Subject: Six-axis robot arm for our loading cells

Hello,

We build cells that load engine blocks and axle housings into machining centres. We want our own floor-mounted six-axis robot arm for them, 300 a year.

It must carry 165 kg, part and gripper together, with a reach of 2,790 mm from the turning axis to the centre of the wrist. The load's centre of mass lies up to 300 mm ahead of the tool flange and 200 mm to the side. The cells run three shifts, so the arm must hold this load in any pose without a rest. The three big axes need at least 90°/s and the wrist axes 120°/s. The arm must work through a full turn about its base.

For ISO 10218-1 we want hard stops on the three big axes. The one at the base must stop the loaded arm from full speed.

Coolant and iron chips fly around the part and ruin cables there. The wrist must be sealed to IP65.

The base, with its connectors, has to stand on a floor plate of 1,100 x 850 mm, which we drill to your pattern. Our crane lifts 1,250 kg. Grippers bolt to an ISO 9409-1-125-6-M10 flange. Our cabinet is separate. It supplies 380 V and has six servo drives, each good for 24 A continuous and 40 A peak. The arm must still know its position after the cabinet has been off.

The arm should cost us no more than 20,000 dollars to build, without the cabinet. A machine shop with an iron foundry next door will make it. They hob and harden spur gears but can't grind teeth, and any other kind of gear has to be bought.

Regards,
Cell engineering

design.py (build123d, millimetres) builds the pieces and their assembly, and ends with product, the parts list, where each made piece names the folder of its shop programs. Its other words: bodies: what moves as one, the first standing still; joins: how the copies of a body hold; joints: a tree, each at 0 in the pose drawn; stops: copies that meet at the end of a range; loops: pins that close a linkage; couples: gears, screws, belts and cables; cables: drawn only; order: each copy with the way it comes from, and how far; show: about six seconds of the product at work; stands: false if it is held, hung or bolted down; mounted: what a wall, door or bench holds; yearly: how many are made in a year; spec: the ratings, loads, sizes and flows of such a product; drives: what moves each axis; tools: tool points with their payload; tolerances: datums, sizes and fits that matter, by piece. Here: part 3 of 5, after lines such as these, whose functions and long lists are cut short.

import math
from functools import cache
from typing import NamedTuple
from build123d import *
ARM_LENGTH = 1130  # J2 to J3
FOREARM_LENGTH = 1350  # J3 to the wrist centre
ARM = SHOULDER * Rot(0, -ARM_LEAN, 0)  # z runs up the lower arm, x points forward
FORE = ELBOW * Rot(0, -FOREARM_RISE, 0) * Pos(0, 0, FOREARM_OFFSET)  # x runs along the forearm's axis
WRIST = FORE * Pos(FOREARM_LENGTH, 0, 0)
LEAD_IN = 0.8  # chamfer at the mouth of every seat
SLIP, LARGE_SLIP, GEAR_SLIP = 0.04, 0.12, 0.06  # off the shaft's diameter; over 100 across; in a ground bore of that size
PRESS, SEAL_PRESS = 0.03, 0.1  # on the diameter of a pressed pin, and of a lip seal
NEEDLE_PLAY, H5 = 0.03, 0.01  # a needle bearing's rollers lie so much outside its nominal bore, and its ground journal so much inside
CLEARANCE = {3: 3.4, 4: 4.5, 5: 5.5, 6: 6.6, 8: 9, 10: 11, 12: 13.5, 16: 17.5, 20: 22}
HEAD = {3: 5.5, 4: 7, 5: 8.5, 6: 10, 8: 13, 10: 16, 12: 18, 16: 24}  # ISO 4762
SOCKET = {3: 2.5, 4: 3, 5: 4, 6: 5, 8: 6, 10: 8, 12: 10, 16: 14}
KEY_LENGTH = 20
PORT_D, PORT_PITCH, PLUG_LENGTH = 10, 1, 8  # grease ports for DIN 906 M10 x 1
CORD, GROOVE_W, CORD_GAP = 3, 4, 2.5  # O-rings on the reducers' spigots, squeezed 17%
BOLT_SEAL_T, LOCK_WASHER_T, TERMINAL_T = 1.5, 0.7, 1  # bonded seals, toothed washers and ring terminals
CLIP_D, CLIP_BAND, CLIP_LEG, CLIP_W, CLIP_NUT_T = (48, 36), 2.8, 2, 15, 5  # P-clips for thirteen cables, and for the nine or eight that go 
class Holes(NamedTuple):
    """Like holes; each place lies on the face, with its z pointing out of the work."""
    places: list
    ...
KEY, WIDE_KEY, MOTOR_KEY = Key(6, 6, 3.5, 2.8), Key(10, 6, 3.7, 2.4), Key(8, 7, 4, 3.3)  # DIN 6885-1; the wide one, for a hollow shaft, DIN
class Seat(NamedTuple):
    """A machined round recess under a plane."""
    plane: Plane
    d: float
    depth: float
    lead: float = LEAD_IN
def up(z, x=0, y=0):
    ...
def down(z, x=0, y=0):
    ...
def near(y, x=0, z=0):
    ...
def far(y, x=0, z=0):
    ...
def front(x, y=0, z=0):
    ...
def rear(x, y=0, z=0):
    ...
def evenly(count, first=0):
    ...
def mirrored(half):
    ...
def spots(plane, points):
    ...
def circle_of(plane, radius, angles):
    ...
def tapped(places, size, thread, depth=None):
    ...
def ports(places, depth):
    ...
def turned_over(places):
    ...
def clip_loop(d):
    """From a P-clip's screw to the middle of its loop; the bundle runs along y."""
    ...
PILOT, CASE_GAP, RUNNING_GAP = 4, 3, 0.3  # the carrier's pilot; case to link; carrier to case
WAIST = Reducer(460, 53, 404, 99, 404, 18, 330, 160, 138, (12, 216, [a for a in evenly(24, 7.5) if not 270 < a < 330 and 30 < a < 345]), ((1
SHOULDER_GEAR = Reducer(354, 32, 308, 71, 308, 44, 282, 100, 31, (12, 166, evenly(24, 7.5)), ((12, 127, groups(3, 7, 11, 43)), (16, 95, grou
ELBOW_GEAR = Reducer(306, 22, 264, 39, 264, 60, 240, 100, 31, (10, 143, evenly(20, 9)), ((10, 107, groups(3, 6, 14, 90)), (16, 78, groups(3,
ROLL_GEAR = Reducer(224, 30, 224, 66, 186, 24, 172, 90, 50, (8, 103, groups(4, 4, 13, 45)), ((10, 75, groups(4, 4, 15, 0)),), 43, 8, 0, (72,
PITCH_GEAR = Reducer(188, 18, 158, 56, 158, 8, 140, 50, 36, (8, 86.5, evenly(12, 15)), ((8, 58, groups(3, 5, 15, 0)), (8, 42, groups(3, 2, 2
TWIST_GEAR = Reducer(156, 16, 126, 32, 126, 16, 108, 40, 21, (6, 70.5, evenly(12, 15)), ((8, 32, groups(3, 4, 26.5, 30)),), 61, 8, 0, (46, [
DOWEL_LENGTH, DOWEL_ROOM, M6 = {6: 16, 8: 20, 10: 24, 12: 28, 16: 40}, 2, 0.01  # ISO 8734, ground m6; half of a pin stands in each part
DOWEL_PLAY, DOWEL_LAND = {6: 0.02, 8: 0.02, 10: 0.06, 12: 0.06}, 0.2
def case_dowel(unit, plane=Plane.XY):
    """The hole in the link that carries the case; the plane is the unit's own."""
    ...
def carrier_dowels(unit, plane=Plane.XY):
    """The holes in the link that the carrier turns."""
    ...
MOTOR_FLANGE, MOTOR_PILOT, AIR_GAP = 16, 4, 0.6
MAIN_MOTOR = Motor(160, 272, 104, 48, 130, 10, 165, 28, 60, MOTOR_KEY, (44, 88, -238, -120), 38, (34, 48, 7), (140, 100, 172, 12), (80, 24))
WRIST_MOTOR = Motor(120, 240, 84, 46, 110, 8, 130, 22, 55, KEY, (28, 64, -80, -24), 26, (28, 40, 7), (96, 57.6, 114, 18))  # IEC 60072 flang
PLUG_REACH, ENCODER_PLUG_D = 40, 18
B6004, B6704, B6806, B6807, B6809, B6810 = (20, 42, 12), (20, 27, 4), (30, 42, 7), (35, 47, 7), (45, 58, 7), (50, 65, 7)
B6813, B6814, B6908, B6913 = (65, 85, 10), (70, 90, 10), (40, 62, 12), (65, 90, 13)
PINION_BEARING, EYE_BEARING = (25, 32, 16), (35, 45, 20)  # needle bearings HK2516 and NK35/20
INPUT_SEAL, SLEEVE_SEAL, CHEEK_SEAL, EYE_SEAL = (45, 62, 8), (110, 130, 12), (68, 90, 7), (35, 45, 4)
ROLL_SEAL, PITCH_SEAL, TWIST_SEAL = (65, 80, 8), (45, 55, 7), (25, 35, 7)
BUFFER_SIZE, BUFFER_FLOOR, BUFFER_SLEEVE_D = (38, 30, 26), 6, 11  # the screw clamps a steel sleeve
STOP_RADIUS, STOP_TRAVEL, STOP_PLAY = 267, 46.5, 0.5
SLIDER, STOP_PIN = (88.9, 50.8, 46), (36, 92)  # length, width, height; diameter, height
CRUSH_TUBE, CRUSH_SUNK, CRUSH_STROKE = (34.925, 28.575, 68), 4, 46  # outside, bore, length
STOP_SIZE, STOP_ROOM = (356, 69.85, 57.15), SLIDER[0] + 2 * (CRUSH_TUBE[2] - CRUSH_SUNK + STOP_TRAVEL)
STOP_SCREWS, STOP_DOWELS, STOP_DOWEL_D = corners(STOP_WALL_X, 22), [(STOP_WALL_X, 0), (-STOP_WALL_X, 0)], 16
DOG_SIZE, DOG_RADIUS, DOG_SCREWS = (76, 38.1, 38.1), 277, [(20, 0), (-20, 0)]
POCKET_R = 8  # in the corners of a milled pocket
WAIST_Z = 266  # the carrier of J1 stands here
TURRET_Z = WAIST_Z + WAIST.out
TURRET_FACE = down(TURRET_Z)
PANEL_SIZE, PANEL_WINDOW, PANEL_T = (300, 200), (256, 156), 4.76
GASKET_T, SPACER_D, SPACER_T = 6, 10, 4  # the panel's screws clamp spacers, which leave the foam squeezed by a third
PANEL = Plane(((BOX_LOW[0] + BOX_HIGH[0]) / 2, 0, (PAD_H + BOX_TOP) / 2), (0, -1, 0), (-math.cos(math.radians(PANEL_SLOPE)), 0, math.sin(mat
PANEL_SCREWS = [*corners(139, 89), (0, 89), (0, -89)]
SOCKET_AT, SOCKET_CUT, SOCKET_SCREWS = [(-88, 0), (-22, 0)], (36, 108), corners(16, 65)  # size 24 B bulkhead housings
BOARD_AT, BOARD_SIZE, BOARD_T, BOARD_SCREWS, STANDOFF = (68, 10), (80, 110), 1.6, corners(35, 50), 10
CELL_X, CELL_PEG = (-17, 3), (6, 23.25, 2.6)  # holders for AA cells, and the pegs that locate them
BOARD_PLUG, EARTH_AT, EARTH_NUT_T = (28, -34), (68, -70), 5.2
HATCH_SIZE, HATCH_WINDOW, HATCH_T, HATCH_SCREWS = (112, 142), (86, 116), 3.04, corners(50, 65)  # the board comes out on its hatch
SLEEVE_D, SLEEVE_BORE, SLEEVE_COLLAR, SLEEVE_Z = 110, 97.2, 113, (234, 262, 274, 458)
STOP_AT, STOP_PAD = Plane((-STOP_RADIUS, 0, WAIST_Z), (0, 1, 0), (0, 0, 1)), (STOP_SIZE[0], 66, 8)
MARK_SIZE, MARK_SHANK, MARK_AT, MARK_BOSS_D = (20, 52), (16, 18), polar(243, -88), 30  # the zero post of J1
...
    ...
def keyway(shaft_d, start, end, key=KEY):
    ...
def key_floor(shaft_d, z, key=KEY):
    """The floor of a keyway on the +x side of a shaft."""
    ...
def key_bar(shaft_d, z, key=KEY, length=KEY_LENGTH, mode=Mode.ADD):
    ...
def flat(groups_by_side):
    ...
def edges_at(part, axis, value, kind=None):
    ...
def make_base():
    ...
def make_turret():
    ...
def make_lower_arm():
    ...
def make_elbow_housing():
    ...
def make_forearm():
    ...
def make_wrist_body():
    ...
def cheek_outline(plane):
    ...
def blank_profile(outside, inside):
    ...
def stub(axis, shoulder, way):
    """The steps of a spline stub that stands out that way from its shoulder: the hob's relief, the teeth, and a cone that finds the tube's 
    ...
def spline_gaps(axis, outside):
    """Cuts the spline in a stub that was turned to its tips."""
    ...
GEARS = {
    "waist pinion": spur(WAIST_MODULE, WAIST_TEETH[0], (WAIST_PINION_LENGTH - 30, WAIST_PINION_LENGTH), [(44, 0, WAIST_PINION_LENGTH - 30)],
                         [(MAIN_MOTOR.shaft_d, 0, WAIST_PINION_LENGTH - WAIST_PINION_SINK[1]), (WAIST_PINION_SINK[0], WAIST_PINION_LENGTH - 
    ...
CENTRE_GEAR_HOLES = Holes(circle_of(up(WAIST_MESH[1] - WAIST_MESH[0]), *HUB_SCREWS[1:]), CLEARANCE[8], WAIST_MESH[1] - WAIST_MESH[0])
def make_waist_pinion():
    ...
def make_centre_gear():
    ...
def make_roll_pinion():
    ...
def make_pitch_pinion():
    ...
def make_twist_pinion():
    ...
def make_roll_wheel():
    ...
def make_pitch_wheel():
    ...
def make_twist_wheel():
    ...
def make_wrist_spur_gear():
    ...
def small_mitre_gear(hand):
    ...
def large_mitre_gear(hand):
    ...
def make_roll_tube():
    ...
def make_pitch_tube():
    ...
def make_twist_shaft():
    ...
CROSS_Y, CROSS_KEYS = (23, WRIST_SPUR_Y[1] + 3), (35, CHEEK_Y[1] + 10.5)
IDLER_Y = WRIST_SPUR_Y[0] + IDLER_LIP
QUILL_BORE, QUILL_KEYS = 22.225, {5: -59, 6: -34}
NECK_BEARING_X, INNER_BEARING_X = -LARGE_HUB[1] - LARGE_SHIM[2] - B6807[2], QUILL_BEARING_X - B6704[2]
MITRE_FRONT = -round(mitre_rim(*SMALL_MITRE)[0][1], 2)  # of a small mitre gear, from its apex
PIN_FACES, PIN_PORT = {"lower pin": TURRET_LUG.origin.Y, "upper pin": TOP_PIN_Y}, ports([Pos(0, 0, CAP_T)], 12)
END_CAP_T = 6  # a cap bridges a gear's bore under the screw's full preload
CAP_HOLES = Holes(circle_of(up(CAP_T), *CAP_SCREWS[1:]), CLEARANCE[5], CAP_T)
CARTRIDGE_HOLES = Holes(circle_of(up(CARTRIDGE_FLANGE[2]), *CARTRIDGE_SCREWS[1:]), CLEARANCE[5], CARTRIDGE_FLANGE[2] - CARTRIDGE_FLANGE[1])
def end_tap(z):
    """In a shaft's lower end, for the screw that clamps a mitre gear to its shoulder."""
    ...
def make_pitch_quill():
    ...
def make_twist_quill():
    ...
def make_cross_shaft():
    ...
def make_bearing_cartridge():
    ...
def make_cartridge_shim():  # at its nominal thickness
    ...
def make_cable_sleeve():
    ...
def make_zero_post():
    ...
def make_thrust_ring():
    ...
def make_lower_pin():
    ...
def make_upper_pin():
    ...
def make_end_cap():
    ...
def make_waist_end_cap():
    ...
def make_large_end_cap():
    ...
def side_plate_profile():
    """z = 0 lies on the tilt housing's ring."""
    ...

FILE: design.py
def make_side_plate():
    with BuildPart() as plate:
        turned(side_plate_profile())
        drill(*SIDE_PLATE_HOLES, SIDE_PLATE_DOWEL, SIDE_PLATE_ZERO, SIDE_PLATE_PORT)
    return plate.part


def tool_flange_profile():
    rim, recess, pilot = TOOL_D / 2, TOOL_PILOT / 2, TWIST_GEAR.pilot_d / 2
    return [(0, TOOL_T - TOOL_RECESS), (recess, TOOL_T - TOOL_RECESS), (recess, TOOL_T - LEAD_IN), (recess + LEAD_IN, TOOL_T), (rim - 1, TOOL_T), (rim, TOOL_T - 1), (rim, 1), (rim - 1, 0),
            (pilot + LEAD_IN, 0), (pilot, LEAD_IN), (pilot, PILOT + 1), (0, PILOT + 1)]


def make_tool_flange():
    with BuildPart() as flange:
        turned(tool_flange_profile())
        drill(TOOL_BOLTS, TOOL_TAPS, *TOOL_REAMED)
    return flange.part


# ---------------------------------------------------------------- covers, panel and fittings
def make_gear_cover():
    with BuildPart() as cover:
        extrude(cheek_outline(Plane.XY), COVER_T)
        chamfer(edges_at(cover, Axis.Z, COVER_T), 2)
        with BuildSketch():
            with Locations((IDLER_X, 0)):
                SlotCenterToCenter(COUNTER_X, 2 * COVER_ROOM)
        extrude(amount=COVER_T - COVER_WALL, mode=Mode.SUBTRACT)
        drill(COVER_HOLES, COVER_PORT_HOLES)
    return cover.part


STANDOFF_HOLES = Holes(spots(up(HATCH_T), BOARD_SCREWS), CLEARANCE[3], HATCH_T)
HATCH_TAPS = tapped(spots(up(PANEL_T, *BOARD_AT), HATCH_SCREWS), 4, PANEL_T, PANEL_T)
PANEL_TAPS = tapped(spots(up(PANEL_T), [(x + dx, y + dy) for x, y in SOCKET_AT for dx, dy in SOCKET_SCREWS]), 4, PANEL_T, PANEL_T)


def panel_outline():
    with BuildSketch() as shape:
        RectangleRounded(*PANEL_SIZE, 10)
        with Locations(*SOCKET_AT):
            RectangleRounded(*SOCKET_CUT, 2, mode=Mode.SUBTRACT)
        with Locations(BOARD_AT):
            RectangleRounded(*HATCH_WINDOW, 3, mode=Mode.SUBTRACT)
        with Locations(*PANEL_SCREWS, EARTH_AT):
            Circle(CLEARANCE[6] / 2, mode=Mode.SUBTRACT)
    return shape.sketch


def make_connector_panel():
    with BuildPart() as panel:
        extrude(panel_outline(), PANEL_T)
        drill(PANEL_TAPS, HATCH_TAPS)
    return panel.part


def hatch_outline():
    with BuildSketch() as shape:
        RectangleRounded(*HATCH_SIZE, 6)
        with Locations(*HATCH_SCREWS):
            Circle(CLEARANCE[4] / 2, mode=Mode.SUBTRACT)
    return shape.sketch


def make_battery_hatch():
    with BuildPart() as hatch:
        extrude(hatch_outline(), HATCH_T)
        drill(STANDOFF_HOLES)
    return hatch.part


def gasket_outline():
    with BuildSketch() as shape:
        RectangleRounded(PANEL_SIZE[0] - 1, PANEL_SIZE[1] - 1, 10)
        RectangleRounded(*PANEL_WINDOW, 12, mode=Mode.SUBTRACT)
        with Locations(*PANEL_SCREWS):
            Circle(0.97 * SPACER_D / 2, mode=Mode.SUBTRACT)  # the foam holds the spacers until the panel is on
    return shape.sketch


def make_panel_gasket():  # at its free thickness
    with BuildPart() as gasket:
        extrude(gasket_outline(), GASKET_T)
    return gasket.part


def make_battery_board():  # keeps the encoders counting while the cabinet is off
    with BuildPart() as board:
        with BuildSketch():
            Rectangle(*BOARD_SIZE)
            with Locations(*BOARD_SCREWS):
                Circle(1.6, mode=Mode.SUBTRACT)
            with Locations(*[(x + side * CELL_PEG[0], side * CELL_PEG[1]) for x in CELL_X for side in (1, -1)]):
                Circle(CELL_PEG[2] / 2, mode=Mode.SUBTRACT)
        extrude(amount=BOARD_T)
    return board.part


STOP_HOLES = Holes(spots(up(STOP_SIZE[2]), STOP_SCREWS), CLEARANCE[10], STOP_SIZE[2], 0, 18, 10.5)
STOP_REAMED = Holes(spots(up(STOP_SIZE[2]), STOP_DOWELS), STOP_DOWEL_D, STOP_SIZE[2])  # right through, to be reamed together with the base
CRUSH_SEATS = [Seat(end(way * SLIDER[0] / 2, 0, SLIDER[2] / 2), 35, CRUSH_SUNK) for end, way in ((front, 1), (rear, -1))]
PIN_TOP = Seat(up(STOP_PIN[1]), STOP_PIN[0], STOP_PIN[1] - SLIDER[2])
DOG_HOLES = Holes(spots(up(DOG_SIZE[2]), DOG_SCREWS), CLEARANCE[16], DOG_SIZE[2], 0, 26, 16.5)


def make_waist_stop():
    with BuildPart() as stop:
        Box(*STOP_SIZE, align=(Align.CENTER, Align.CENTER, Align.MIN))
        extrude(slab(Plane.XY, STOP_ROOM, SLIDER[1] + STOP_PLAY, POCKET_R), SLIDER[2] + STOP_PLAY, mode=Mode.SUBTRACT)
        with BuildSketch():
            SlotCenterToCenter(2 * (STOP_TRAVEL + CRUSH_STROKE), STOP_PIN[0] + STOP_PLAY)
        extrude(amount=STOP_SIZE[2], mode=Mode.SUBTRACT)
        drill(STOP_HOLES, STOP_REAMED)
    return stop.part


def make_stop_pin():  # in one piece with its slider, which is too long to cock
    with BuildPart() as pin:
        Box(*SLIDER, align=(Align.CENTER, Align.CENTER, Align.MIN))
        boss(*PIN_TOP[:3])
        chamfer(edges_at(pin, Axis.Z, STOP_PIN[1]), LEAD_IN)
        bore(*CRUSH_SEATS)
    return pin.part


def make_crush_tube():
    return tube(*CRUSH_TUBE)


def make_waist_dog():
    with BuildPart() as dog:
        Box(*DOG_SIZE, align=(Align.CENTER, Align.CENTER, Align.MIN))
        drill(DOG_HOLES)
    return dog.part


def make_buffer():
    with BuildPart() as buffer:
        extrude(slab(Plane.XY, *BUFFER_SIZE[:2], 4), BUFFER_SIZE[2], taper=2)
        fillet(edges_at(buffer, Axis.Z, BUFFER_SIZE[2]), 2)
        turned([(0, 0), (BUFFER_SLEEVE_D / 2 - 0.2, 0), (BUFFER_SLEEVE_D / 2, BUFFER_FLOOR), (7.3, BUFFER_FLOOR), (7.7, BUFFER_SIZE[2]), (0, BUFFER_SIZE[2])], mode=Mode.SUBTRACT)
    return buffer.part


def window_cover_outline():
    with BuildSketch() as shape:
        RectangleRounded(*WINDOW_COVER)
        Circle(GLAND_D / 2 + 0.25, mode=Mode.SUBTRACT)
        with Locations(*WINDOW_SCREWS):
            Circle(CLEARANCE[6] / 2, mode=Mode.SUBTRACT)
    return shape.sketch


def make_window_cover():  # carries the hose's elbow or a gland where the harness passes the lower arm's wall, and comes off to let the plugs through
    with BuildPart() as cover:
        extrude(window_cover_outline(), WINDOW_COVER_T)
    return cover.part


def make_hose_bracket():
    (foot, knee), (angle, radius), (width, _, corner) = HOSE_LEG, HOSE_BEND, HOSE_PAD_SIZE
    with BuildPart() as bracket:
        block((-width / 2, width / 2), (foot, knee), (0, HOSE_BRACKET_T))
        revolve(bracket.faces().sort_by(Axis.Y)[-1], Axis((0, knee, HOSE_BRACKET_T + radius), (1, 0, 0)), angle)
        with Locations(HOSE_FACE):
            with Locations((0, HOSE_FLANGE[0], 0)):
                Box(width, HOSE_FLANGE[1], HOSE_BRACKET_T, align=(Align.CENTER, Align.MAX, Align.MAX))
        along_flange = HOSE_FACE.y_axis
        fillet([*bracket.edges().filter_by(Axis.Z).group_by(Axis.Y)[0], *bracket.edges().filter_by(HOSE_FACE.z_axis).sort_by(along_flange)[:2]], corner)
        drill(HOSE_BRACKET_HOLES, Holes([HOSE_FACE], GLAND_D + 0.5, HOSE_BRACKET_T))
    return bracket.part

# ---------------------------------------------------------------- bought: reducers
def main_bearing(unit):
    """The carrier's outside from back to front: its two halves straddle the case's pin ring."""
    radius, back, ahead = min(unit.carrier_d, unit.spigot_d - 16) / 2, -unit.spigot, unit.out - CASE_GAP
    first, second = back + (ahead - back) * 0.3, back + (ahead - back) * 0.7
    return [(radius, back), (radius, first - 4), (radius - 6, first + 2), (radius - 6, second - 2), (radius, second + 4), (radius, ahead)]


def groove_z(unit):
    return -min(unit.spigot / 2, 9)


def case_holes(unit):
    size, radius, angles = unit.case_screws
    if unit is WAIST:
        return tapped(circle_of(down(0), radius, [-a for a in angles]), size, 26)
    return Holes(circle_of(up(unit.flange), radius, angles), CLEARANCE[size], unit.flange)


def carrier_holes(unit):
    if unit is WAIST:  # through bolts, their heads sunk under the centre gear
        return [Holes(circle_of(down(-unit.spigot), r, angles), CLEARANCE[size], unit.out + unit.spigot, 0, 26, 20) for size, r, angles in unit.carrier_screws]
    return [tapped(circle_of(up(unit.out), r, angles), size, 1.5 * size + 6) for size, r, angles in unit.carrier_screws]


def pin_holes(holes):
    """The reducer's side of a link's dowel holes."""
    return Holes(turned_over(holes.places), holes.d, holes.depth - DOWEL_ROOM)


WAIST_DRAIN = ports([near(-WAIST.body_d / 2, 0, WAIST.out - 16).location], (WAIST.body_d - WAIST.carrier_d) / 2)  # lets old grease out at the foot of J1, on the far side


def reducer_case(unit):
    spigot, groove, z, ahead = (unit.spigot_d - LARGE_SLIP) / 2, unit.spigot_d / 2 - CORD_GAP, groove_z(unit), unit.out - CASE_GAP
    shoulder = [(unit.flange_d / 2, unit.flange), (unit.body_d / 2, unit.flange)] if unit.body_d < unit.flange_d else []
    with BuildPart() as case:
        turned([(spigot - 1, -unit.spigot), (spigot, 1 - unit.spigot), (spigot, z - GROOVE_W / 2), (groove, z - GROOVE_W / 2), (groove, z + GROOVE_W / 2), (spigot, z + GROOVE_W / 2),
                (spigot, 0), (unit.flange_d / 2, 0), *shoulder, (unit.body_d / 2, ahead - 1), (unit.body_d / 2 - 1, ahead), *[(r + RUNNING_GAP, h) for r, h in reversed(main_bearing(unit))]])
        drill(case_holes(unit), pin_holes(case_dowel(unit)), *[WAIST_DRAIN] * (unit is WAIST))
        if not shoulder:  # scallops for the screw heads
            with Locations(up(unit.flange)), PolarLocations(0, 1):
                for angle in unit.case_screws[2]:
                    with Locations(Rot(0, 0, angle) * Pos(unit.case_screws[1] + 6, 0)):
                        Box(27, 15, unit.out, align=(Align.CENTER, Align.CENTER, Align.MIN), mode=Mode.SUBTRACT)
    return case.part


# the steps of each reducer's input; those of shoulder and elbow come loose, and go in and out on their motor's shaft
HUB_TOP = TURRET_Z - WAIST_MESH[0]
ROLL_STUB, PITCH_SHOULDER, TWIST_SHOULDER = SHAFTS[4].end - FOREARM_X[3], BODY_NEAR + LARGE_HUB[1] + LARGE_SHIM[2], COUNTER_X + SMALL_HUB[2] + SMALL_SHIM[2] - NOSE_X[1]
INPUTS = {"waist": [(HUB_SPIGOT - GEAR_SLIP, HUB_TOP - 8, HUB_TOP), (HUB_D, HUB_TOP, -2), (HUB_D + 10, -2, 6), (132, 6, 40)],
          "shoulder": [(INPUT_SEAL[0], RING_NEAR - RING_FAR - 3 + PINION_FOOT, -50), (30, -50, 49)],
          "elbow": [(INPUT_SEAL[0], ELBOW_FACE_Y - ELBOW_MOTOR_Y + PINION_FOOT, -34), (30, -34, 23)],
          "roll": [*stub(4, ROLL_STUB, -1), (ROLL_SEAL[0] - 1, ROLL_STUB, ROLL_STUB + 0.5), (ROLL_SEAL[0], ROLL_STUB + 2.5, -ROLL_GEAR.spigot), (66, -ROLL_GEAR.spigot, 0), (72, 0, 10), (66, 10, 32)],
          "pitch": [(LARGE_BORE - SLIP, BODY_NEAR + LARGE_HUB[0] + 1, PITCH_SHOULDER), (42, PITCH_SHOULDER, 20), (48, 20, 30), (LARGE_BORE, 30, 46)],
          "twist": [(SMALL_BORE - SLIP, COUNTER_X + CROSS_Y[0] - NOSE_X[1], TWIST_SHOULDER), (26, TWIST_SHOULDER, 0), (32, 0, 10), (SMALL_BORE, 10, 24)]}
REDUCERS = {"waist": WAIST, "shoulder": SHOULDER_GEAR, "elbow": ELBOW_GEAR, "roll": ROLL_GEAR, "pitch": PITCH_GEAR, "twist": TWIST_GEAR}
INPUT_KEYS = {name: (d, INPUTS[name][0][1] + 11, key) for name, d, key in (("pitch", LARGE_BORE, WIDE_KEY), ("twist", SMALL_BORE, KEY))}
HUB_HOLES = tapped(circle_of(down(HUB_TOP), *HUB_SCREWS[1:]), 8, 18)


def reducer_carrier(name):
    unit = REDUCERS[name]
    outside, pilot, hole = main_bearing(unit), (unit.pilot_d - SLIP) / 2, unit.bore / 2
    with BuildPart() as carrier:
        turned([(hole, -unit.spigot), *outside, (outside[-1][0], unit.out), (pilot, unit.out), (pilot, unit.out + PILOT - 1), (pilot - 1, unit.out + PILOT - 0.5), (hole, unit.out + PILOT - 0.5)])
        for d, start, end in INPUTS[name]:
            boss(up(end + RUNNING_GAP), d + 2 * RUNNING_GAP, end - start + 2 * RUNNING_GAP, Mode.SUBTRACT)
        if name == "pitch":  # room for the mitre gear's hub
            boss(up(PITCH_SHOULDER), 57, 20, Mode.SUBTRACT)
        drill(*carrier_holes(unit), pin_holes(carrier_dowels(unit)))
    return carrier.part


def reducer_input(name):
    steps = INPUTS[name]
    start, end = steps[0][1], steps[-1][2]
    with BuildPart() as shaft:
        turned(blank_profile(steps, []))
        if name == "waist":
            boss(up(end), SLEEVE_COLLAR + 3, end - start, Mode.SUBTRACT)
            drill(HUB_HOLES)
        elif name == "roll":
            boss(up(end), STUB_BORE[4], end - start, Mode.SUBTRACT)
            add(spline_gaps(4, steps), mode=Mode.SUBTRACT)
        elif name in ("shoulder", "elbow"):  # bored for the motor's shaft and its draw screw
            reach = MAIN_MOTOR.shaft - PINION_FOOT + 1
            boss(up(start + reach), MAIN_MOTOR.shaft_d, reach, Mode.SUBTRACT)
            keyway(MAIN_MOTOR.shaft_d, start, start + reach, MAIN_MOTOR.key)
            boss(up(end), CLEARANCE[10], end - start, Mode.SUBTRACT)
        else:
            key_bar(*INPUT_KEYS[name], mode=Mode.SUBTRACT)
            drill(end_tap(start))
    return shaft.part


def o_ring(unit):
    with BuildPart() as ring:
        Torus(unit.spigot_d / 2 - CORD_GAP + CORD / 2, CORD / 2)
    return ring.part


# ---------------------------------------------------------------- bought: servo motors
def journal_end(motor):
    """The shaft steps down here, behind its rear bearing, to carry the encoder."""
    *_, stack, winding = motor.stator
    return -90 - stack - 2 * winding


def motor_rooms(motor):
    # Diameter and z span of the front bearing, stator, brake, rear bearing and encoder
    end = journal_end(motor)
    return {"front": (motor.shaft_d * 2 + 14, -20, -4), "stator": (motor.stator[0], end + 66, -24), "brake": (motor.side - 34, end + 24, end + 62), "rear": (motor.shaft_d * 2 + 14, end + 4, end + 20),
            "encoder": (motor.cap_d - 24, 10 - motor.length - motor.cap, end - 6)}


def plug_places(motor):
    """The power socket and the encoder socket on the terminal box."""
    height, width, start, end = motor.box
    x = motor.side / 2 + height / 2
    if motor is MAIN_MOTOR:
        return [near(-width / 2, x, end - 34).location, near(-width / 2, x, start + 30).location]
    return [down(start, x, 15).location, down(start, x, -18).location]


def motor_sockets(motor):
    return [Holes([place], d, 10, 10) for place, d in zip(plug_places(motor), (motor.plug_d - 3, ENCODER_PLUG_D - 3))]


def motor_housing(motor):
    half, (height, width, start, end) = motor.side / 2, motor.box
    notch = motor.screw_circle / 2 * math.sqrt(0.5) - HEAD[motor.screw] / 2 - 2
    quarter = [(half, notch - 4), (half - 4, notch), (notch + 5, notch), (notch, notch + 5), (notch, half - 4), (notch - 4, half)]
    with BuildPart() as housing:
        extrude(slab(Plane.XY, motor.side, motor.side, 10), -MOTOR_FLANGE)
        prism(mirrored([*quarter, *[(-x, y) for x, y in reversed(quarter)]]), down(-MOTOR_FLANGE), motor.length - MOTOR_FLANGE)
        extrude(slab(down(-motor.length), motor.cap_d, motor.cap_d, motor.cap_d / 4), motor.cap)
        fillet(edges_at(housing, Axis.Z, -motor.length - motor.cap), motor.cap_d / 8)
        block((half - 2, half + height), (-width / 2, width / 2), (start, end))
        turned([(0, 0), ((motor.pilot_d - SLIP) / 2, 0), ((motor.pilot_d - SLIP) / 2, MOTOR_PILOT - 0.5), (motor.pilot_d / 2 - 0.5, MOTOR_PILOT), (0, MOTOR_PILOT)])
        for d, low, high in motor_rooms(motor).values():
            boss(up(high), d, high - low, Mode.SUBTRACT)
        boss(up(MOTOR_PILOT), *motor.seal[1:], Mode.SUBTRACT)
        boss(up(MOTOR_PILOT), motor.shaft_d + 8, MOTOR_PILOT + 8 - journal_end(motor), Mode.SUBTRACT)
        drill(Holes(circle_of(down(-MOTOR_FLANGE), motor.screw_circle / 2, evenly(4, 45)), CLEARANCE[motor.screw], MOTOR_FLANGE), *motor_sockets(motor))
    return housing.part


def motor_stator(motor):
    d, low, high = motor_rooms(motor)["stator"]
    gap, start, end = motor.stator[1] / 2, low + motor.stator[3], high - motor.stator[3]
    with BuildPart() as stator:  # the lamination stack, and the end windings beyond it
        turned([(gap, start), (gap + 3, start), (gap + 3, low), (d / 2 - 5, low), (d / 2 - 5, start), (d / 2, start), (d / 2, end), (d / 2 - 5, end), (d / 2 - 5, high), (gap + 3, high), (gap + 3, end), (gap, end)])
    return stator.part


def shaft_screw(motor):
    size = 10 if motor is MAIN_MOTOR else 8
    return tapped([Pos(0, 0, motor.shaft)], size, 2.5 * size)


def motor_rotor(motor):
    rooms, journal = motor_rooms(motor), motor.shaft_d + 6
    (_, low, high), (_, hole, _, winding), tail = rooms["stator"], motor.stator, journal_end(motor)
    start, end = low + winding, high - winding
    with BuildPart() as rotor:
        turned(blank_profile([(10, rooms["encoder"][1] + 6, tail), (journal, tail, start), (hole - 2 * AIR_GAP, start, end), (journal, end, PINION_FOOT), (motor.shaft_d - 0.02, PINION_FOOT, motor.shaft)], []))
        if motor.drum:
            room, web = motor.drum
            for face, floor in ((start, (start + end - web) / 2), (end, (start + end + web) / 2)):
                turned([(journal / 2, face), (room / 2, face), (room / 2, floor), (journal / 2, floor)], mode=Mode.SUBTRACT)
        key_bar(motor.shaft_d, (PINION_FOOT + motor.shaft) / 2, motor.key, 40)
        drill(shaft_screw(motor))
    return rotor.part


def motor_part(motor, room):
    """A bearing, the brake or the encoder, as the ring that fills its room round the shaft."""
    d, low, high = motor_rooms(motor)[room]
    hole, middle = (10.2 if room == "encoder" else motor.shaft_d + 6.04) / 2, (low + high) / 2
    with BuildPart() as ring:
        turned([(hole, low), (d / 2, low), (d / 2, high), (hole, high)])
        if room == "brake":  # the air gap between magnet and armature
            turned([(hole, middle), (d / 2 - 6, middle), (d / 2 - 6, middle + 1), (hole, middle + 1)], mode=Mode.SUBTRACT)
    return ring.part


def plug(d):
    """Keyed circular plug with its coupling nut; z = 0 on the socket."""
    with BuildPart() as body:
        turned([(0, -9), (d / 2 - 1.5, -9), (d / 2 - 1.5, 0), (d / 2, 0), (d / 2, 14), (d / 2 - 2, 15), (d / 2 - 2, PLUG_REACH - 10), (d / 2 - 4, PLUG_REACH), (0, PLUG_REACH)])
    return body.part


# ---------------------------------------------------------------- bought: balancer, bearings, seals and fasteners
def make_balancer_rod():
    with BuildPart() as rod:
        boss(up(ROD_Z[0]), ROD_THREAD.d, ROD_THREAD.thread - 6)
        turned([(0, ROD_Z[0]), (ROD_D / 2, ROD_Z[0]), (ROD_D / 2, ROD_Z[1] - 20), (GAS_BORE / 2 - 0.05, ROD_Z[1] - 20), (GAS_BORE / 2 - 0.05, ROD_Z[1]), (0, ROD_Z[1])])
        drill(Holes(circle_of(up(ROD_Z[1]), (ROD_D + GAS_BORE) / 4, evenly(4)), 5, 20))  # the gas passes the guide
    return rod.part


def make_balancer_eye():
    with BuildPart() as eye:
        with BuildSketch(near(EYE_W / 2)) as side:
            Circle(56)
            add(outline([(-34, 0), (34, 0), (34, 100), (29, ROD_Z[0]), (-29, ROD_Z[0]), (-34, 124), (-56, 124), (-56, 72), (-34, 66)]))
            Circle(EYE_BEARING[1] / 2, mode=Mode.SUBTRACT)
        extrude(amount=EYE_W)
        boss(rear(-78, 0, 106), 30, 24)  # pressure gauge
        drill(ROD_THREAD)
    return eye.part


def make_balancer_cylinder():
    top, radius = BALANCER_LENGTH - 50, CYLINDER_D / 2
    with BuildPart() as cylinder:
        turned([(ROD_D / 2 + 0.05, CYLINDER_Z), (radius - 3, CYLINDER_Z), (radius, CYLINDER_Z + 3), (radius, top - 10), (radius - 14, top), (0, top), (0, GAS_Z[1]), (GAS_BORE / 2, GAS_Z[1]),
                (GAS_BORE / 2, GAS_Z[0]), (ROD_D / 2 + 0.05, GAS_Z[0])])
        block((-24, 24), (-EYE_W / 2, EYE_W / 2), (top - 6, BALANCER_LENGTH))
        boss(near(-EYE_W / 2, 0, BALANCER_LENGTH), CYLINDER_D, EYE_W)
        boss(near(-EYE_W / 2, 0, BALANCER_LENGTH), EYE_BEARING[1], EYE_W, Mode.SUBTRACT)
    return cylinder.part


def tube(d, hole, length):
    with BuildPart() as ring:
        turned([(hole / 2, 0), (d / 2, 0), (d / 2, length), (hole / 2, length)])
    return ring.part


def bearing_rings(size):
    """Outer ring, and inner ring with its row of balls; both stand on z = 0."""
    hole, d, width = size
    pitch, ball = (hole + d) / 4, min(0.15 * (d - hole), 0.36 * width)
    rings = []
    for radii, grow, mode in (((pitch + 0.65 * ball, d / 2), 0.03, Mode.SUBTRACT), ((hole / 2, pitch - 0.65 * ball), 0, Mode.ADD)):
        with BuildPart() as ring:
            with BuildSketch(Plane.XZ) as section:
                with Locations((sum(radii) / 2, width / 2)):
                    Rectangle(radii[1] - radii[0], width)
                chamfer(section.vertices(), 0.3)
                with Locations((pitch, width / 2)):
                    RegularPolygon(ball + grow, 8, mode=mode)
            revolve(axis=Axis.Z)
        rings.append(ring.part)
    return rings


def needle_bearing(size):
    """Its ring with a lip at each end, and the row of needles between them."""
    hole, d, width = size
    r, lip = (hole + NEEDLE_PLAY) / 2, 2
    with BuildPart() as ring:
        turned([(r + 0.5, 0), (d / 2 - 0.3, 0), (d / 2, 0.3), (d / 2, width - 0.3), (d / 2 - 0.3, width), (r + 0.5, width), (r + 0.5, width - lip), (r, width - lip), (r, lip), (r + 0.5, lip)])
    return ring.part


def lip_seal(size):
    shaft, d, width = size
    r, h = shaft / 2, (d - shaft) / 2
    with BuildPart() as seal:
        turned([(r + 0.22 * width, 0), (r + 0.93 * h, 0), (r + h + SEAL_PRESS / 2, 0.1 * width), (r + h + SEAL_PRESS / 2, width), (r + 0.74 * h, width), (r + 0.72 * h, 0.28 * width), (r + 0.32 * width, 0.28 * width),
                (r + 0.36 * width, 0.95 * width), (r + 0.23 * width, 0.95 * width), (r, 0.72 * width), (r + 0.2 * width, 0.28 * width)])
    return seal.part


@cache
def cap_screw(size, length):
    with BuildPart() as screw:
        turned([(0, -length), (size / 2 - 0.5, -length), (size / 2, 0.5 - length), (size / 2, 0), (HEAD[size] / 2, 0), (HEAD[size] / 2, 0.9 * size), (HEAD[size] / 2 - 0.1 * size, size), (0, size)])
        with BuildSketch(up(size)):
            RegularPolygon(SOCKET[size] / 2, 6, major_radius=False)
        extrude(amount=-0.55 * size, mode=Mode.SUBTRACT)
    return screw.part


def hexagon(flats, hole, height):
    with BuildPart() as nut:
        with BuildSketch():
            RegularPolygon(flats / 2, 6, major_radius=False)
            Circle(hole / 2, mode=Mode.SUBTRACT)
        extrude(amount=height)
    return nut.part


def make_cable_gland():
    (end, top), hole, dome, (seat, low, high) = GLAND_Z, GLAND_BORE / 2, GLAND_FLATS / 2 - 1, GLAND_INSERT
    with BuildPart() as gland:
        turned([(hole, end), (GLAND_D / 2 - 1, end), (GLAND_D / 2, end + 1), (GLAND_D / 2, 0), (GLAND_D / 2 + 1, 0), (GLAND_D / 2 + 1, 14), (dome, 14), (dome, top - 14), (dome - 3, top - 5), (hole + 3, top), (hole, top),
                (hole, high), (seat / 2, high), (seat / 2, low), (hole, low)])
        for z, height in ((0, 11.5), (13, 18)):  # the hexagons of body and dome nut
            with Locations((0, 0, z)):
                add(hexagon(GLAND_FLATS, GLAND_D, height))
    return gland.part


def hose_socket(bend):
    """Where the socket of a fitting begins, straight or after a quarter turn toward -y."""
    return Pos(0, -bend, FITTING_HEX + bend) * Rot(90 * bool(bend), 0, 0)


def hose_fitting(bend=0):
    """The hose snaps into its socket; the locking ring is left out"""
    (d, length, depth), end, hole = HOSE_SOCKET, GLAND_Z[0], HOSE_BORE / 2
    with BuildPart() as fitting:
        turned([(hole + 2, end), (GLAND_D / 2 - 1, end), (GLAND_D / 2, end + 1), (GLAND_D / 2, 0), (hole, 0), (hole, end + 2)])
        add(hexagon(GLAND_FLATS, HOSE_BORE, FITTING_HEX))
        if bend:
            with BuildSketch(up(FITTING_HEX)) as wall:
                Circle(hole + 4)
                Circle(hole, mode=Mode.SUBTRACT)
            revolve(wall.sketch, Axis((0, -bend, FITTING_HEX), (1, 0, 0)), 90)
        turned([(hole, 0), (d / 2 - 3, 0), (d / 2, 3), (d / 2, length - 1), (d / 2 - 1, length), (HOSE_D / 2 + 0.2, length), (HOSE_D / 2 + 0.2, length - depth), (hole, length - depth)], Plane(hose_socket(bend)))
    return fitting.part


TERMINAL_REACH, TERMINAL_BARREL = 19, 5.6


def make_ring_terminal():
    with BuildPart() as terminal:
        with BuildSketch():
            Circle(6)
            Rectangle(13, 4.8, align=(Align.MIN, Align.CENTER))
            Circle(3.2, mode=Mode.SUBTRACT)
        extrude(amount=TERMINAL_T)
        boss(front(TERMINAL_REACH, 0, TERMINAL_BARREL / 2), TERMINAL_BARREL, 6.8)
    return terminal.part


def dowel(d):
    """Half of it stands on each side of z = 0."""
    half = DOWEL_LENGTH[d] / 2
    with BuildPart() as pin:
        turned(blank_profile([(d + M6, -half, half)], []))
    return pin.part


def diamond_pin(d):
    """Its shank stands over z = 0 and its head under it, with the two lands on y."""
    half, land, radius = DOWEL_LENGTH[d] / 2, DOWEL_LAND * d / 2, (d - DOWEL_PLAY[d]) / 2
    edge = math.sqrt(radius ** 2 - land ** 2)
    with BuildPart() as pin:
        turned(blank_profile([(2 * radius, -half, 0), (d + M6, 0, half)], []))
        for turn in evenly(2):
            prism(mirrored([(d, edge), (land, edge), (3 * land, land)]), Plane(Rot(0, 0, turn)), -half, mode=Mode.SUBTRACT)
    return pin.part


def harness_clip(d, nut=False):
    """Rubber-lined P-clip, its screw at the origin."""
    x, _, z = clip_loop(d).position
    with BuildPart() as clip:
        block((x, CLIP_W / 2), (-CLIP_W / 2, CLIP_W / 2), (0, CLIP_LEG))
        boss(near(-CLIP_W / 2, x, z - 0.1), 2 * z - 0.4, CLIP_W)
        boss(near(-CLIP_W / 2, x, z), d, CLIP_W, Mode.SUBTRACT)
        if nut:
            with Locations((0, 0, CLIP_LEG)):
                add(hexagon(10, 6, CLIP_NUT_T))
        boss(up(CLIP_LEG), 6.4, CLIP_LEG, Mode.SUBTRACT)
    return clip.part


def make_grease_plug():
    with BuildPart() as body:
        turned([(0, -PLUG_LENGTH), (PORT_D / 2 - 0.6, -PLUG_LENGTH), (PORT_D / 2, 0.6 - PLUG_LENGTH), (PORT_D / 2, 0), (0, 0)])
        with BuildSketch():
            RegularPolygon(2.5, 6, major_radius=False)
        extrude(amount=-4, mode=Mode.SUBTRACT)
    return body.part


def parallel_key(size):
    with BuildPart() as key:
        with BuildSketch():
            SlotOverall(KEY_LENGTH, size.width)
        extrude(amount=size.height)
        chamfer(edges_at(key, Axis.Z, 0) + edges_at(key, Axis.Z, size.height), 0.3)
    return key.part


def make_bore_circlip():
    outer = BORE_CLIP_GROOVE / 2
    with BuildPart() as clip:
        with BuildSketch():
            Circle(outer)
            with Locations((0, -1.1)):
                Circle(outer - 4.4, mode=Mode.SUBTRACT)
            with Locations((0, 4.5 - outer)):
                Rectangle(18, 6)
            Rectangle(8, 2 * outer, align=(Align.CENTER, Align.MAX), mode=Mode.SUBTRACT)
            with Locations((-6.5, 5 - outer), (6.5, 5 - outer)):
                Circle(1.25, mode=Mode.SUBTRACT)
        extrude(amount=BORE_CLIP_T)
    return clip.part


def make_circlip():
    with BuildPart() as clip:
        with BuildSketch():
            with Locations((0, 0.5)):
                Circle(CIRCLIP_GROOVE / 2 + 2.1)
            with Locations((0, -10)):
                Rectangle(11.6, 6)
            Circle(CIRCLIP_GROOVE / 2, mode=Mode.SUBTRACT)
            Rectangle(3.6, 20, align=(Align.CENTER, Align.MAX), mode=Mode.SUBTRACT)
            with Locations((-3.8, -11), (3.8, -11)):
                Circle(1, mode=Mode.SUBTRACT)
        extrude(amount=CIRCLIP_T)
    return clip.part


SOCKET_DEPTH = 24


def make_panel_socket():  # heavy-duty bulkhead housing, size 24 B, with its insert
    with BuildPart() as socket:
        extrude(slab(Plane.XY, 43, 140, 4), 5)
        extrude(slab(Plane.XY, 43, 120, 5), 27)
        extrude(slab(Plane.XY, SOCKET_CUT[0] - 2, SOCKET_CUT[1] - 2, 2), -SOCKET_DEPTH)
        extrude(slab(up(27), 35, 108, 3), -16, mode=Mode.SUBTRACT)
        drill(Holes(spots(up(5), SOCKET_SCREWS), CLEARANCE[4], 5))
    return socket.part


# ---------------------------------------------------------------- where the drives sit
def along(x, y=0, z=0, turn=0):
    """A place in the forearm's frame whose z looks toward the wrist."""
    return FORE * front(x, y, z).location * Rot(0, 0, turn)


def across(y, x=0):
    """A place in the wrist whose z looks toward the gear cover."""
    return WRIST * far(y, x).location


def in_mesh(teeth, turn, direction, other_teeth):
    """How far a gear is turned to mesh with one of these teeth and this turn, from which it lies in that direction."""
    return direction + 180 - (180 - (direction - turn) * teeth) / other_teeth


UNIT_AT = {"waist": TURRET_FACE.location, "shoulder": TURRET_RING.location, "elbow": FORE * ELBOW_RING.location, "roll": along(FOREARM_X[3]), "pitch": WRIST * BODY_SIDE.location, "twist": WRIST * TILT_FRONT.location}
SMALL_HALF, LARGE_HALF = 180 / SMALL_MITRE[0], 180 / LARGE_MITRE[0]  # half a tooth's pitch
WHEEL_TURN = {4: 0, 5: 0, 6: SMALL_HALF}
PINION_TURN = {axis: in_mesh(wheel, WHEEL_TURN[axis], angle, pinion) for axis, (pinion, wheel, angle, _) in STAGES.items()}
CARRIER_AT = {**UNIT_AT, "shoulder": ARM * near(RING_NEAR).location, "elbow": ARM * near(ELBOW_FACE_Y, 0, ARM_LENGTH).location}
INPUT_AT = {**UNIT_AT, "pitch": UNIT_AT["pitch"] * Rot(0, 0, LARGE_HALF), "twist": UNIT_AT["twist"] * Rot(0, 0, SMALL_HALF)}
MAIN_AT = [TURRET_MOTOR.location * Rot(180, 0, -90), TURRET_BACK.location * Rot(180, 0, -90), FORE * ELBOW_BACK.location * Rot(180, 0, -90)]
MAIN_ROTOR_AT = [Pos(*WAIST_MOTOR_AT, WAIST_MOTOR_Z) * Rot(0, 0, in_mesh(WAIST_TEETH[1], 0, WAIST_MOTOR_ANGLE, WAIST_TEETH[0])) * Rot(180, 0, 0), MAIN_AT[1] * Rot(0, 0, 90), MAIN_AT[2] * Rot(0, 0, 90)]
WRIST_AT = [along(GEARBOX_X[0], *MOTOR_AT[axis], -90 * (axis == 5)) for axis in STAGES]
WRIST_ROTOR_AT = [along(GEARBOX_X[0], *MOTOR_AT[axis], PINION_TURN[axis]) for axis in STAGES]
PINIONS = {4: "roll pinion", 5: "pitch pinion", 6: "twist pinion"}
PINION_END = [at * Pos(0, 0, PINION_FOOT + GEARS[name].inside[2 * (name == "roll pinion")][2]) for at, name in zip([MAIN_ROTOR_AT[0], *WRIST_ROTOR_AT], ["waist pinion", *PINIONS.values()])]  # where a cap or a screw bears
SHAFT_AT = {axis: along(SHAFT_START + SPLINE_FLOAT, turn=WHEEL_TURN[axis]) for axis in SHAFTS}
GEARBOX_SEAL_AT = {axis: FORE * rear(x).location for axis, x in SEAL_FLOOR.items()}  # their lips look toward the grease
QUILL_AT = {axis: along(FOREARM_LENGTH, turn=WHEEL_TURN[axis]) for axis in QUILL_KEYS}
CROSS_AT = [across(0), across(0, COUNTER_X)]
KEY_AT = [QUILL_AT[6] * key_floor(SMALL_BORE, QUILL_KEYS[6]).location, *[at * key_floor(B6004[0], z).location for at in CROSS_AT for z in CROSS_KEYS], INPUT_AT["twist"] * key_floor(*INPUT_KEYS["twist"]).location]
WIDE_KEY_AT = [QUILL_AT[5] * key_floor(LARGE_BORE, QUILL_KEYS[5], WIDE_KEY).location, INPUT_AT["pitch"] * key_floor(*INPUT_KEYS["pitch"]).location]
SMALL_MITRE_AT = [QUILL_AT[6], *turned_over([*CROSS_AT, along(FOREARM_LENGTH + COUNTER_X, turn=SMALL_HALF)])]
LARGE_MITRE_AT = [QUILL_AT[5], across(0) * Rot(0, 0, -LARGE_HALF)]
MITRE_END = [*[at * Pos(0, 0, -MITRE_FRONT) for at in SMALL_MITRE_AT[1:]], LARGE_MITRE_AT[1] * Pos(0, 0, -LARGE_HUB[0])]  # where an end cap bears
PANEL_AT = PANEL.offset(SPACER_T).location
PANEL_FACE = PANEL.offset(SPACER_T + PANEL_T)
HATCH_AT = PANEL_FACE.location * Pos(*BOARD_AT)
EARTH_STUDS = [BASE_EARTH.location, ARM * ARM_EARTH.location]
WINDOW_AT = [ARM * window.location for window in CABLE_WINDOWS]
CLIP_AT = [BASE_CLIP.location, TURRET_CLIP.location, FORE * ELBOW_CLIP.location]
HOSE_ENDS = [HOSE_PAD.location * HOSE_FACE, WINDOW_AT[0] * Pos(0, 0, WINDOW_COVER_T)]
INPUT_END = [UNIT_AT[name] * Pos(0, 0, INPUTS[name][-1][2]) for name in ("shoulder", "elbow")]
BUFFER_AT = [*TURRET_BUFFERS, *[ARM * place for place in ARM_BUFFERS]]
EYE_AT = [BALANCER * side(0, 0, z).location for z in (0, BALANCER_LENGTH) for side in (near, far)]  # the seals' lips look outward, and let old grease pass
THRUST_RING_AT = [frame * side(y, *pin).location for frame, pin in ((Location(), LOW_PIN), (ARM, TOP_PIN)) for side, y in ((near, LUG_Y[2] + RING_SUNK), (far, LUG_Y[1] - RING_SUNK))]

# each bearing: its place, and the copies that hold its outer and its inner ring
BEARINGS = {"6806": (B6806, [(along(STACK_X), "Elbow housing-1", "Twist wheel-1"), (along(MOUNTS[6].ahead_x), "Pitch wheel-1", "Twist wheel-1"), (along(FOREARM_LENGTH - LARGE_HUB[0] + BEARING_SHIM[2]), "Large mitre gear RH-1", "Small mitre gear RH-1"),
                             (across(CARTRIDGE_Y[0]), "Bearing cartridge-1", "Small mitre gear LH-1"), (across(CARTRIDGE_Y[0], COUNTER_X), "Bearing cartridge-2", "Small mitre gear RH-2")]),
            "6810": (B6810, [(along(MOUNTS[5].back_x), "Roll wheel-1", "Pitch wheel-1")]),
            "6809": (B6809, [(along(MOUNTS[5].ahead_x), "Roll wheel-1", "Pitch wheel-1")]),
            "6814": (B6814, [(along(MOUNTS[4].back_x), "Forearm-1", "Roll wheel-1")]),
            "6813": (B6813, [(along(MOUNTS[4].ahead_x), "Forearm-1", "Roll wheel-1")]),
            "6908": (B6908, [(along(FOREARM_LENGTH + QUILL_BEARING_X), "Wrist body-1", "Pitch quill-1")]),
            "6807": (B6807, [(along(FOREARM_LENGTH + NECK_BEARING_X), "Wrist body-1", "Pitch quill-1")]),
            "6704": (B6704, [(along(FOREARM_LENGTH + INNER_BEARING_X), "Pitch quill-1", "Twist quill-1")]),
            "6004": (B6004, [(across(CARTRIDGE_Y[1]), "Bearing cartridge-1", "Cross shaft-1"), (across(CARTRIDGE_Y[1], COUNTER_X), "Bearing cartridge-2", "Cross shaft-2"), (across(IDLER_Y, IDLER_X), "Idler gear-1", "Idler pin-1")]),
            "6913": (B6913, [(across(FAR_BEARING_Y), "Tilt housing-1", "Bearing cartridge-1")])}


def seated(frame, *patterns):
    return [frame * place * Pos(0, 0, -holes.sink) for holes in patterns for place in holes.places]


def raised(places, height):
    return [place * Pos(0, 0, height) for place in places]


def motor_bolts(motor, places):
    return [at * p for at in places for p in circle_of(down(-MOTOR_FLANGE), motor.screw_circle / 2, evenly(4, 45))]


# Each set of ISO 4762 screws, class 12.9, set with a thread locker that also seals: size, length, places. The forearm's are tightened to 40 kN only, for the aluminium under their washers.
SCREWS = {"Waist carrier screw": (16, 120, seated(UNIT_AT["waist"], *carrier_holes(WAIST))),
          "Waist case screw": (12, 55, seated(Location(), TURRET_BOLTS)),
          "Centre gear screw": (8, 40, seated(Pos(0, 0, WAIST_MESH[0]), CENTRE_GEAR_HOLES)),
          "Main motor screw": (10, 30, motor_bolts(MAIN_MOTOR, MAIN_AT)),
          "Shoulder case screw": (12, 55, seated(UNIT_AT["shoulder"], case_holes(SHOULDER_GEAR))),
          "Hub outer screw": (12, 70, seated(ARM, ARM_HUB_HOLES[0])),
          "Hub inner screw": (16, 80, seated(ARM, ARM_HUB_HOLES[1])),
          "Elbow case screw": (10, 40, seated(UNIT_AT["elbow"], case_holes(ELBOW_GEAR))),
          "Head outer screw": (10, 100, seated(ARM, ARM_HEAD_HOLES[0])),
          "Head inner screw": (16, 110, seated(ARM, ARM_HEAD_HOLES[1])),
          "Shoulder input screw": (10, 120, raised(INPUT_END[:1], BOLT_SEAL_T)),
          "Elbow input screw": (10, 80, raised(INPUT_END[1:], BOLT_SEAL_T)),
          "Waist pinion screw": (10, 25, raised(PINION_END[:1], END_CAP_T)),
          "Roll pinion screw": (8, 35, PINION_END[1:2]),
          "Pitch pinion screw": (8, 45, raised(PINION_END[2:3], END_CAP_T)),
          "Twist pinion screw": (8, 25, raised(PINION_END[3:], END_CAP_T)),
          "Wrist motor screw": (8, 30, motor_bolts(WRIST_MOTOR, WRIST_AT)),
          "Forearm screw": (12, 40, raised(seated(FORE, FOREARM_BOLTS), FOREARM_WASHER[2])),
          "Roll case screw": (8, 50, seated(UNIT_AT["roll"], case_holes(ROLL_GEAR))),
          "Wrist body screw": (10, 35, seated(WRIST, BODY_BOLTS)),
          "Pitch case screw": (8, 30, seated(UNIT_AT["pitch"], case_holes(PITCH_GEAR))),
          "Side plate rim screw": (8, 20, seated(WRIST * TILT_RING.location, SIDE_PLATE_HOLES[0])),
          "Side plate hub screw": (8, 30, seated(WRIST * TILT_RING.location, SIDE_PLATE_HOLES[1])),
          "Cartridge screw": (5, 16, [place for at in CROSS_AT for place in seated(at, CARTRIDGE_HOLES)]),
          "Mitre screw": (8, 25, raised(MITRE_END, END_CAP_T)),
          "Twist case screw": (6, 30, seated(UNIT_AT["twist"], case_holes(TWIST_GEAR))),
          "Tool flange screw": (8, 20, seated(WRIST * front(TOOL_X).location, TOOL_BOLTS)),
          "Gear cover screw": (6, 35, seated(across(CHEEK_Y[1]), COVER_HOLES)),
          "Pin cap screw": (5, 16, [*seated(TURRET_LUG.location, CAP_HOLES), *seated(ARM * ARM_PIN.location, CAP_HOLES)]),
          "Buffer screw": (8, 20, [at * Pos(0, 0, BUFFER_FLOOR) for at in BUFFER_AT]),
          "Waist stop screw": (10, 65, seated(STOP_AT.location, STOP_HOLES)),
          "Waist dog screw": (16, 50, seated(DOG_AT.location, DOG_HOLES)),
          "Window screw": (6, 12, raised(seated(ARM, WINDOW_TAPS), WINDOW_COVER_T)),
          "Clip screw": (6, 12, raised(CLIP_AT, CLIP_LEG)),
          "Arm clip screw": (6, 30, seated(ARM, ARM_CLIP_HOLE)),
          "Hose bracket screw": (8, 16, seated(HOSE_PAD.location, HOSE_BRACKET_HOLES)),
          "Panel screw": (6, 20, spots(PANEL_FACE, PANEL_SCREWS)),
          "Socket screw": (4, 10, [PANEL_AT * p * Pos(0, 0, 5) for p in PANEL_TAPS.places]),
          "Hatch screw": (4, 8, raised(seated(PANEL_AT, HATCH_TAPS), HATCH_T)),
          "Standoff screw": (3, 6, seated(HATCH_AT, STANDOFF_HOLES)),
          "Board screw": (3, 6, turned_over(raised(seated(HATCH_AT, STANDOFF_HOLES), -HATCH_T - STANDOFF - BOARD_T))),
          "Earth screw": (6, 16, spots(PANEL_FACE, [EARTH_AT])),
          "Earth stud screw": (6, 12, raised([EARTH_STUDS[0] * Pos(0, 0, TERMINAL_T), EARTH_STUDS[1]], LOCK_WASHER_T + TERMINAL_T))}
TERMINAL_AT = [*raised(EARTH_STUDS, LOCK_WASHER_T), EARTH_STUDS[0] * Pos(0, 0, LOCK_WASHER_T + TERMINAL_T) * Rot(0, 0, 180), PANEL_AT * Pos(*EARTH_AT, -LOCK_WASHER_T) * Rot(180, 0, 180)]
# Each grease room is filled by one port, and drained or vented by another; they are listed by the body that carries them.
PORTS = {"turret": [*TURRET_PORTS, *seated(UNIT_AT["waist"], WAIST_DRAIN), *seated(TURRET_LUG.location, PIN_PORT)], "lower arm": [*seated(ARM, ARM_PORT_HOLE), *seated(ARM * ARM_PIN.location, PIN_PORT)],
         "forearm": seated(FORE, ELBOW_PORT_HOLES, FOREARM_PORT_HOLES), "wrist": seated(WRIST, BODY_PORT_HOLES),
         "hand": [*seated(WRIST, TILT_PORT_HOLES), *seated(WRIST * TILT_RING.location, SIDE_PLATE_PORT), *seated(across(CHEEK_Y[1]), COVER_PORT_HOLES)]}
PORT_AT = flat(PORTS)


def radial(places, pilot):
    """Turns each place about its own z, until its x points away from the pilot's axis."""
    return [Plane(place.position, place.position - pilot.position.project_to_plane(Plane(place)), place.z_axis.direction).location for place in places]


def dowels(name):
    """The case's pin, then the carrier's."""
    unit = REDUCERS[name]
    return placed(diamond_pin(unit.dowel), radial([*seated(UNIT_AT[name], case_dowel(unit)), *seated(CARRIER_AT[name], carrier_dowels(unit))], UNIT_AT[name]))


def screws(name):
    size, length, places = SCREWS[name]
    return [place * cap_screw(size, length) for place in places]


def placed(piece, places):
    return [place * piece for place in places]


def rings(number, which):
    size, uses = BEARINGS[number]
    return placed(bearing_rings(size)[which], [use[0] for use in uses])


def motor_bearings(motor, places):
    rooms = motor_rooms(motor)
    return placed(motor_part(motor, "front"), [at * Pos(0, 0, z) for at in places for z in (0, rooms["rear"][1] - rooms["front"][1])])


def plugs(which):
    return [at * plug_places(motor)[which] for motor, places in ((MAIN_MOTOR, MAIN_AT), (WRIST_MOTOR, WRIST_AT)) for at in places]


def spigot_ring(name):
    return UNIT_AT[name] * Pos(0, 0, groove_z(REDUCERS[name])) * o_ring(REDUCERS[name])


if __name__ == "__main__":
    assembly = Compound(children=[
        make_base(),  # Base-1
        make_cable_sleeve(),  # Cable sleeve-1
        STOP_AT.location * make_waist_stop(),  # Waist stop-1
        STOP_AT.location * make_stop_pin(),  # Stop pin-1
        *placed(make_crush_tube(), [STOP_AT.location * seat.plane.offset(-seat.depth).location for seat in CRUSH_SEATS]),  # Crush tube
        *placed(dowel(STOP_DOWEL_D), BASE_DOWELS.places),  # Stop dowel
        DOG_AT.location * make_waist_dog(),  # Waist dog-1
        Pos(*MARK_AT, WAIST_Z) * make_zero_post(),  # Zero post-1
        PANEL.location * make_panel_gasket(),  # Panel gasket-1
        *placed(tube(SPACER_D, 6.4, SPACER_T), spots(PANEL, PANEL_SCREWS)),  # Panel spacer
        PANEL_AT * make_connector_panel(),  # Connector panel-1
        PANEL_AT * Pos(*SOCKET_AT[0], PANEL_T) * make_panel_socket(),  # Power socket-1
        PANEL_AT * Pos(*SOCKET_AT[1], PANEL_T) * make_panel_socket(),  # Signal socket-1
        HATCH_AT * make_battery_hatch(),  # Battery hatch-1
        *placed(hexagon(5.5, 3, STANDOFF), raised(seated(HATCH_AT, STANDOFF_HOLES), -HATCH_T - STANDOFF)),  # Standoff
        HATCH_AT * Pos(0, 0, -STANDOFF) * Rot(0, 180, 0) * make_battery_board(),  # Battery board-1
        *placed(tube(11, 6.4, LOCK_WASHER_T), [*EARTH_STUDS, PANEL_AT * Pos(*EARTH_AT, -LOCK_WASHER_T)]),  # Earth washer
        *placed(make_ring_terminal(), TERMINAL_AT),  # Ring terminal
        PANEL_AT * Pos(*EARTH_AT, -LOCK_WASHER_T - TERMINAL_T - EARTH_NUT_T) * hexagon(10, 6, EARTH_NUT_T),  # Earth nut-1
        *placed(harness_clip(CLIP_D[0]), CLIP_AT[:2]),  # Waist clip
        *placed(tube(16, 10.7, BOLT_SEAL_T), INPUT_END),  # Input bolt seal
        make_turret(),  # Turret-1
        Pos(0, 0, WAIST_MESH[0]) * make_centre_gear(),  # Centre gear-1
        MAIN_ROTOR_AT[0] * Pos(0, 0, PINION_FOOT) * make_waist_pinion(),  # Waist pinion-1
        PINION_END[0] * make_waist_end_cap(),  # Waist end cap-1
        down(CHAMBER_TOP + SLEEVE_SEAL[2]).location * lip_seal(SLEEVE_SEAL),  # Sleeve seal-1
        *placed(lip_seal(INPUT_SEAL), [at * Pos(0, 0, MOTOR_PILOT + 2) for at in MAIN_AT[1:]]),  # Input seal
        ARM * make_lower_arm(),  # Lower arm-1
        *placed(make_buffer(), BUFFER_AT),  # Buffer
        *placed(tube(BUFFER_SLEEVE_D, 8.4, BUFFER_FLOOR), BUFFER_AT),  # Buffer sleeve
        *placed(make_window_cover(), WINDOW_AT),  # Window cover
        WINDOW_AT[1] * Pos(0, 0, WINDOW_COVER_T) * make_cable_gland(),  # Cable gland-1
        WINDOW_AT[1] * Pos(0, 0, WINDOW_COVER_T + GLAND_INSERT[1]) * tube(GLAND_INSERT[0], CLIP_D[1], GLAND_INSERT[2] - GLAND_INSERT[1]),  # Gland insert-1
        HOSE_PAD.location * make_hose_bracket(),  # Hose bracket-1
        HOSE_ENDS[0] * hose_fitting(),  # Hose fitting-1
        HOSE_ENDS[1] * hose_fitting(HARNESS_BEND),  # Hose elbow-1
        *placed(hexagon(GLAND_FLATS, GLAND_D, GLAND_NUT_T), raised([*WINDOW_AT, HOSE_ENDS[0] * Pos(0, 0, -HOSE_BRACKET_T)], -GLAND_NUT_T)),  # Gland nut
        ARM * ARM_CLIP.location * harness_clip(CLIP_D[1], nut=True),  # Arm clip-1
        BALANCER * make_balancer_eye(),  # Balancer eye-1
        BALANCER * make_balancer_rod(),  # Balancer rod-1
        BALANCER * make_balancer_cylinder(),  # Balancer cylinder-1
        *placed(needle_bearing(EYE_BEARING), raised(EYE_AT, EYE_W / 2 - EYE_SEAL[2] - EYE_BEARING[2])),  # Eye bearing
        *placed(lip_seal(EYE_SEAL), raised(EYE_AT, EYE_W / 2 - EYE_SEAL[2])),  # Eye seal
        *placed(make_thrust_ring(), THRUST_RING_AT),  # Thrust ring
        TURRET_LUG.location * make_lower_pin(),  # Lower pin-1
        ARM * ARM_PIN.location * make_upper_pin(),  # Upper pin-1
        FORE * make_elbow_housing(),  # Elbow housing-1
        CLIP_AT[2] * harness_clip(CLIP_D[1]),  # Elbow clip-1
        WRIST_ROTOR_AT[0] * Pos(0, 0, PINION_FOOT) * make_roll_pinion(),  # Roll pinion-1
        WRIST_ROTOR_AT[1] * Pos(0, 0, PINION_FOOT) * make_pitch_pinion(),  # Pitch pinion-1
        WRIST_ROTOR_AT[2] * Pos(0, 0, PINION_FOOT) * make_twist_pinion(),  # Twist pinion-1
        *placed(make_end_cap(), [*PINION_END[2:], *MITRE_END[:3]]),  # End cap
        FORE * PINION_SEAT.plane.offset(-PINION_SEAT.depth).location * needle_bearing(PINION_BEARING),  # Pinion bearing-1
        along(STAGES[4][3]) * make_roll_wheel(),  # Roll wheel-1
        along(STAGES[5][3]) * make_pitch_wheel(),  # Pitch wheel-1
        along(STAGES[6][3], turn=WHEEL_TURN[6]) * make_twist_wheel(),  # Twist wheel-1
        FORE * make_forearm(),  # Forearm-1
        *placed(diamond_pin(FOREARM_DOWEL[0]), radial(seated(FORE, FOREARM_REAMED[0]), FORE)),  # Forearm dowel
        *placed(tube(*FOREARM_WASHER), seated(FORE, FOREARM_BOLTS)),  # Forearm washer
        SHAFT_AT[4] * make_roll_tube(),  # Roll tube-1
        *placed(lip_seal(ROLL_SEAL), [along(WEB_X[2] - ROLL_SEAL[2]), GEARBOX_SEAL_AT[4]]),  # Roll seal
        GEARBOX_SEAL_AT[5] * lip_seal(PITCH_SEAL),  # Pitch seal-1
        GEARBOX_SEAL_AT[6] * lip_seal(TWIST_SEAL),  # Twist seal-1
        SHAFT_AT[5] * make_pitch_tube(),  # Pitch tube-1
        SHAFT_AT[6] * make_twist_shaft(),  # Twist shaft-1
        WRIST * make_wrist_body(),  # Wrist body-1
        QUILL_AT[5] * make_pitch_quill(),  # Pitch quill-1
        QUILL_AT[6] * make_twist_quill(),  # Twist quill-1
        along(FOREARM_LENGTH + QUILL_BEARING_X - BORE_CLIP_T) * make_bore_circlip(),  # Bore circlip-1
        *placed(parallel_key(WIDE_KEY), WIDE_KEY_AT),  # Wide key
        *placed(parallel_key(KEY), KEY_AT),  # Key
        LARGE_MITRE_AT[0] * large_mitre_gear(RIGHT),  # Large mitre gear RH-1
        LARGE_MITRE_AT[1] * large_mitre_gear(LEFT),  # Large mitre gear LH-1
        *placed(small_mitre_gear(RIGHT), SMALL_MITRE_AT[::2]),  # Small mitre gear RH
        *placed(small_mitre_gear(LEFT), SMALL_MITRE_AT[1::2]),  # Small mitre gear LH
        *placed(tube(*LARGE_SHIM), raised(LARGE_MITRE_AT, -LARGE_HUB[1] - LARGE_SHIM[2])),  # Large shim
        SMALL_MITRE_AT[3] * Pos(0, 0, -SMALL_HUB[2] - SMALL_SHIM[2]) * tube(*SMALL_SHIM),  # Small shim-1
        LARGE_MITRE_AT[0] * Pos(0, 0, -LARGE_HUB[0]) * tube(*BEARING_SHIM),  # Bearing shim-1
        *placed(make_cartridge_shim(), raised(CROSS_AT, BODY_FAR)),  # Cartridge shim
        MITRE_END[3] * make_large_end_cap(),  # Large end cap-1
        *placed(make_bearing_cartridge(), CROSS_AT),  # Bearing cartridge
        *placed(make_cross_shaft(), CROSS_AT),  # Cross shaft
        *placed(make_wrist_spur_gear(), [at * Pos(0, 0, WRIST_SPUR_Y[0]) for at in CROSS_AT]),  # Wrist spur gear
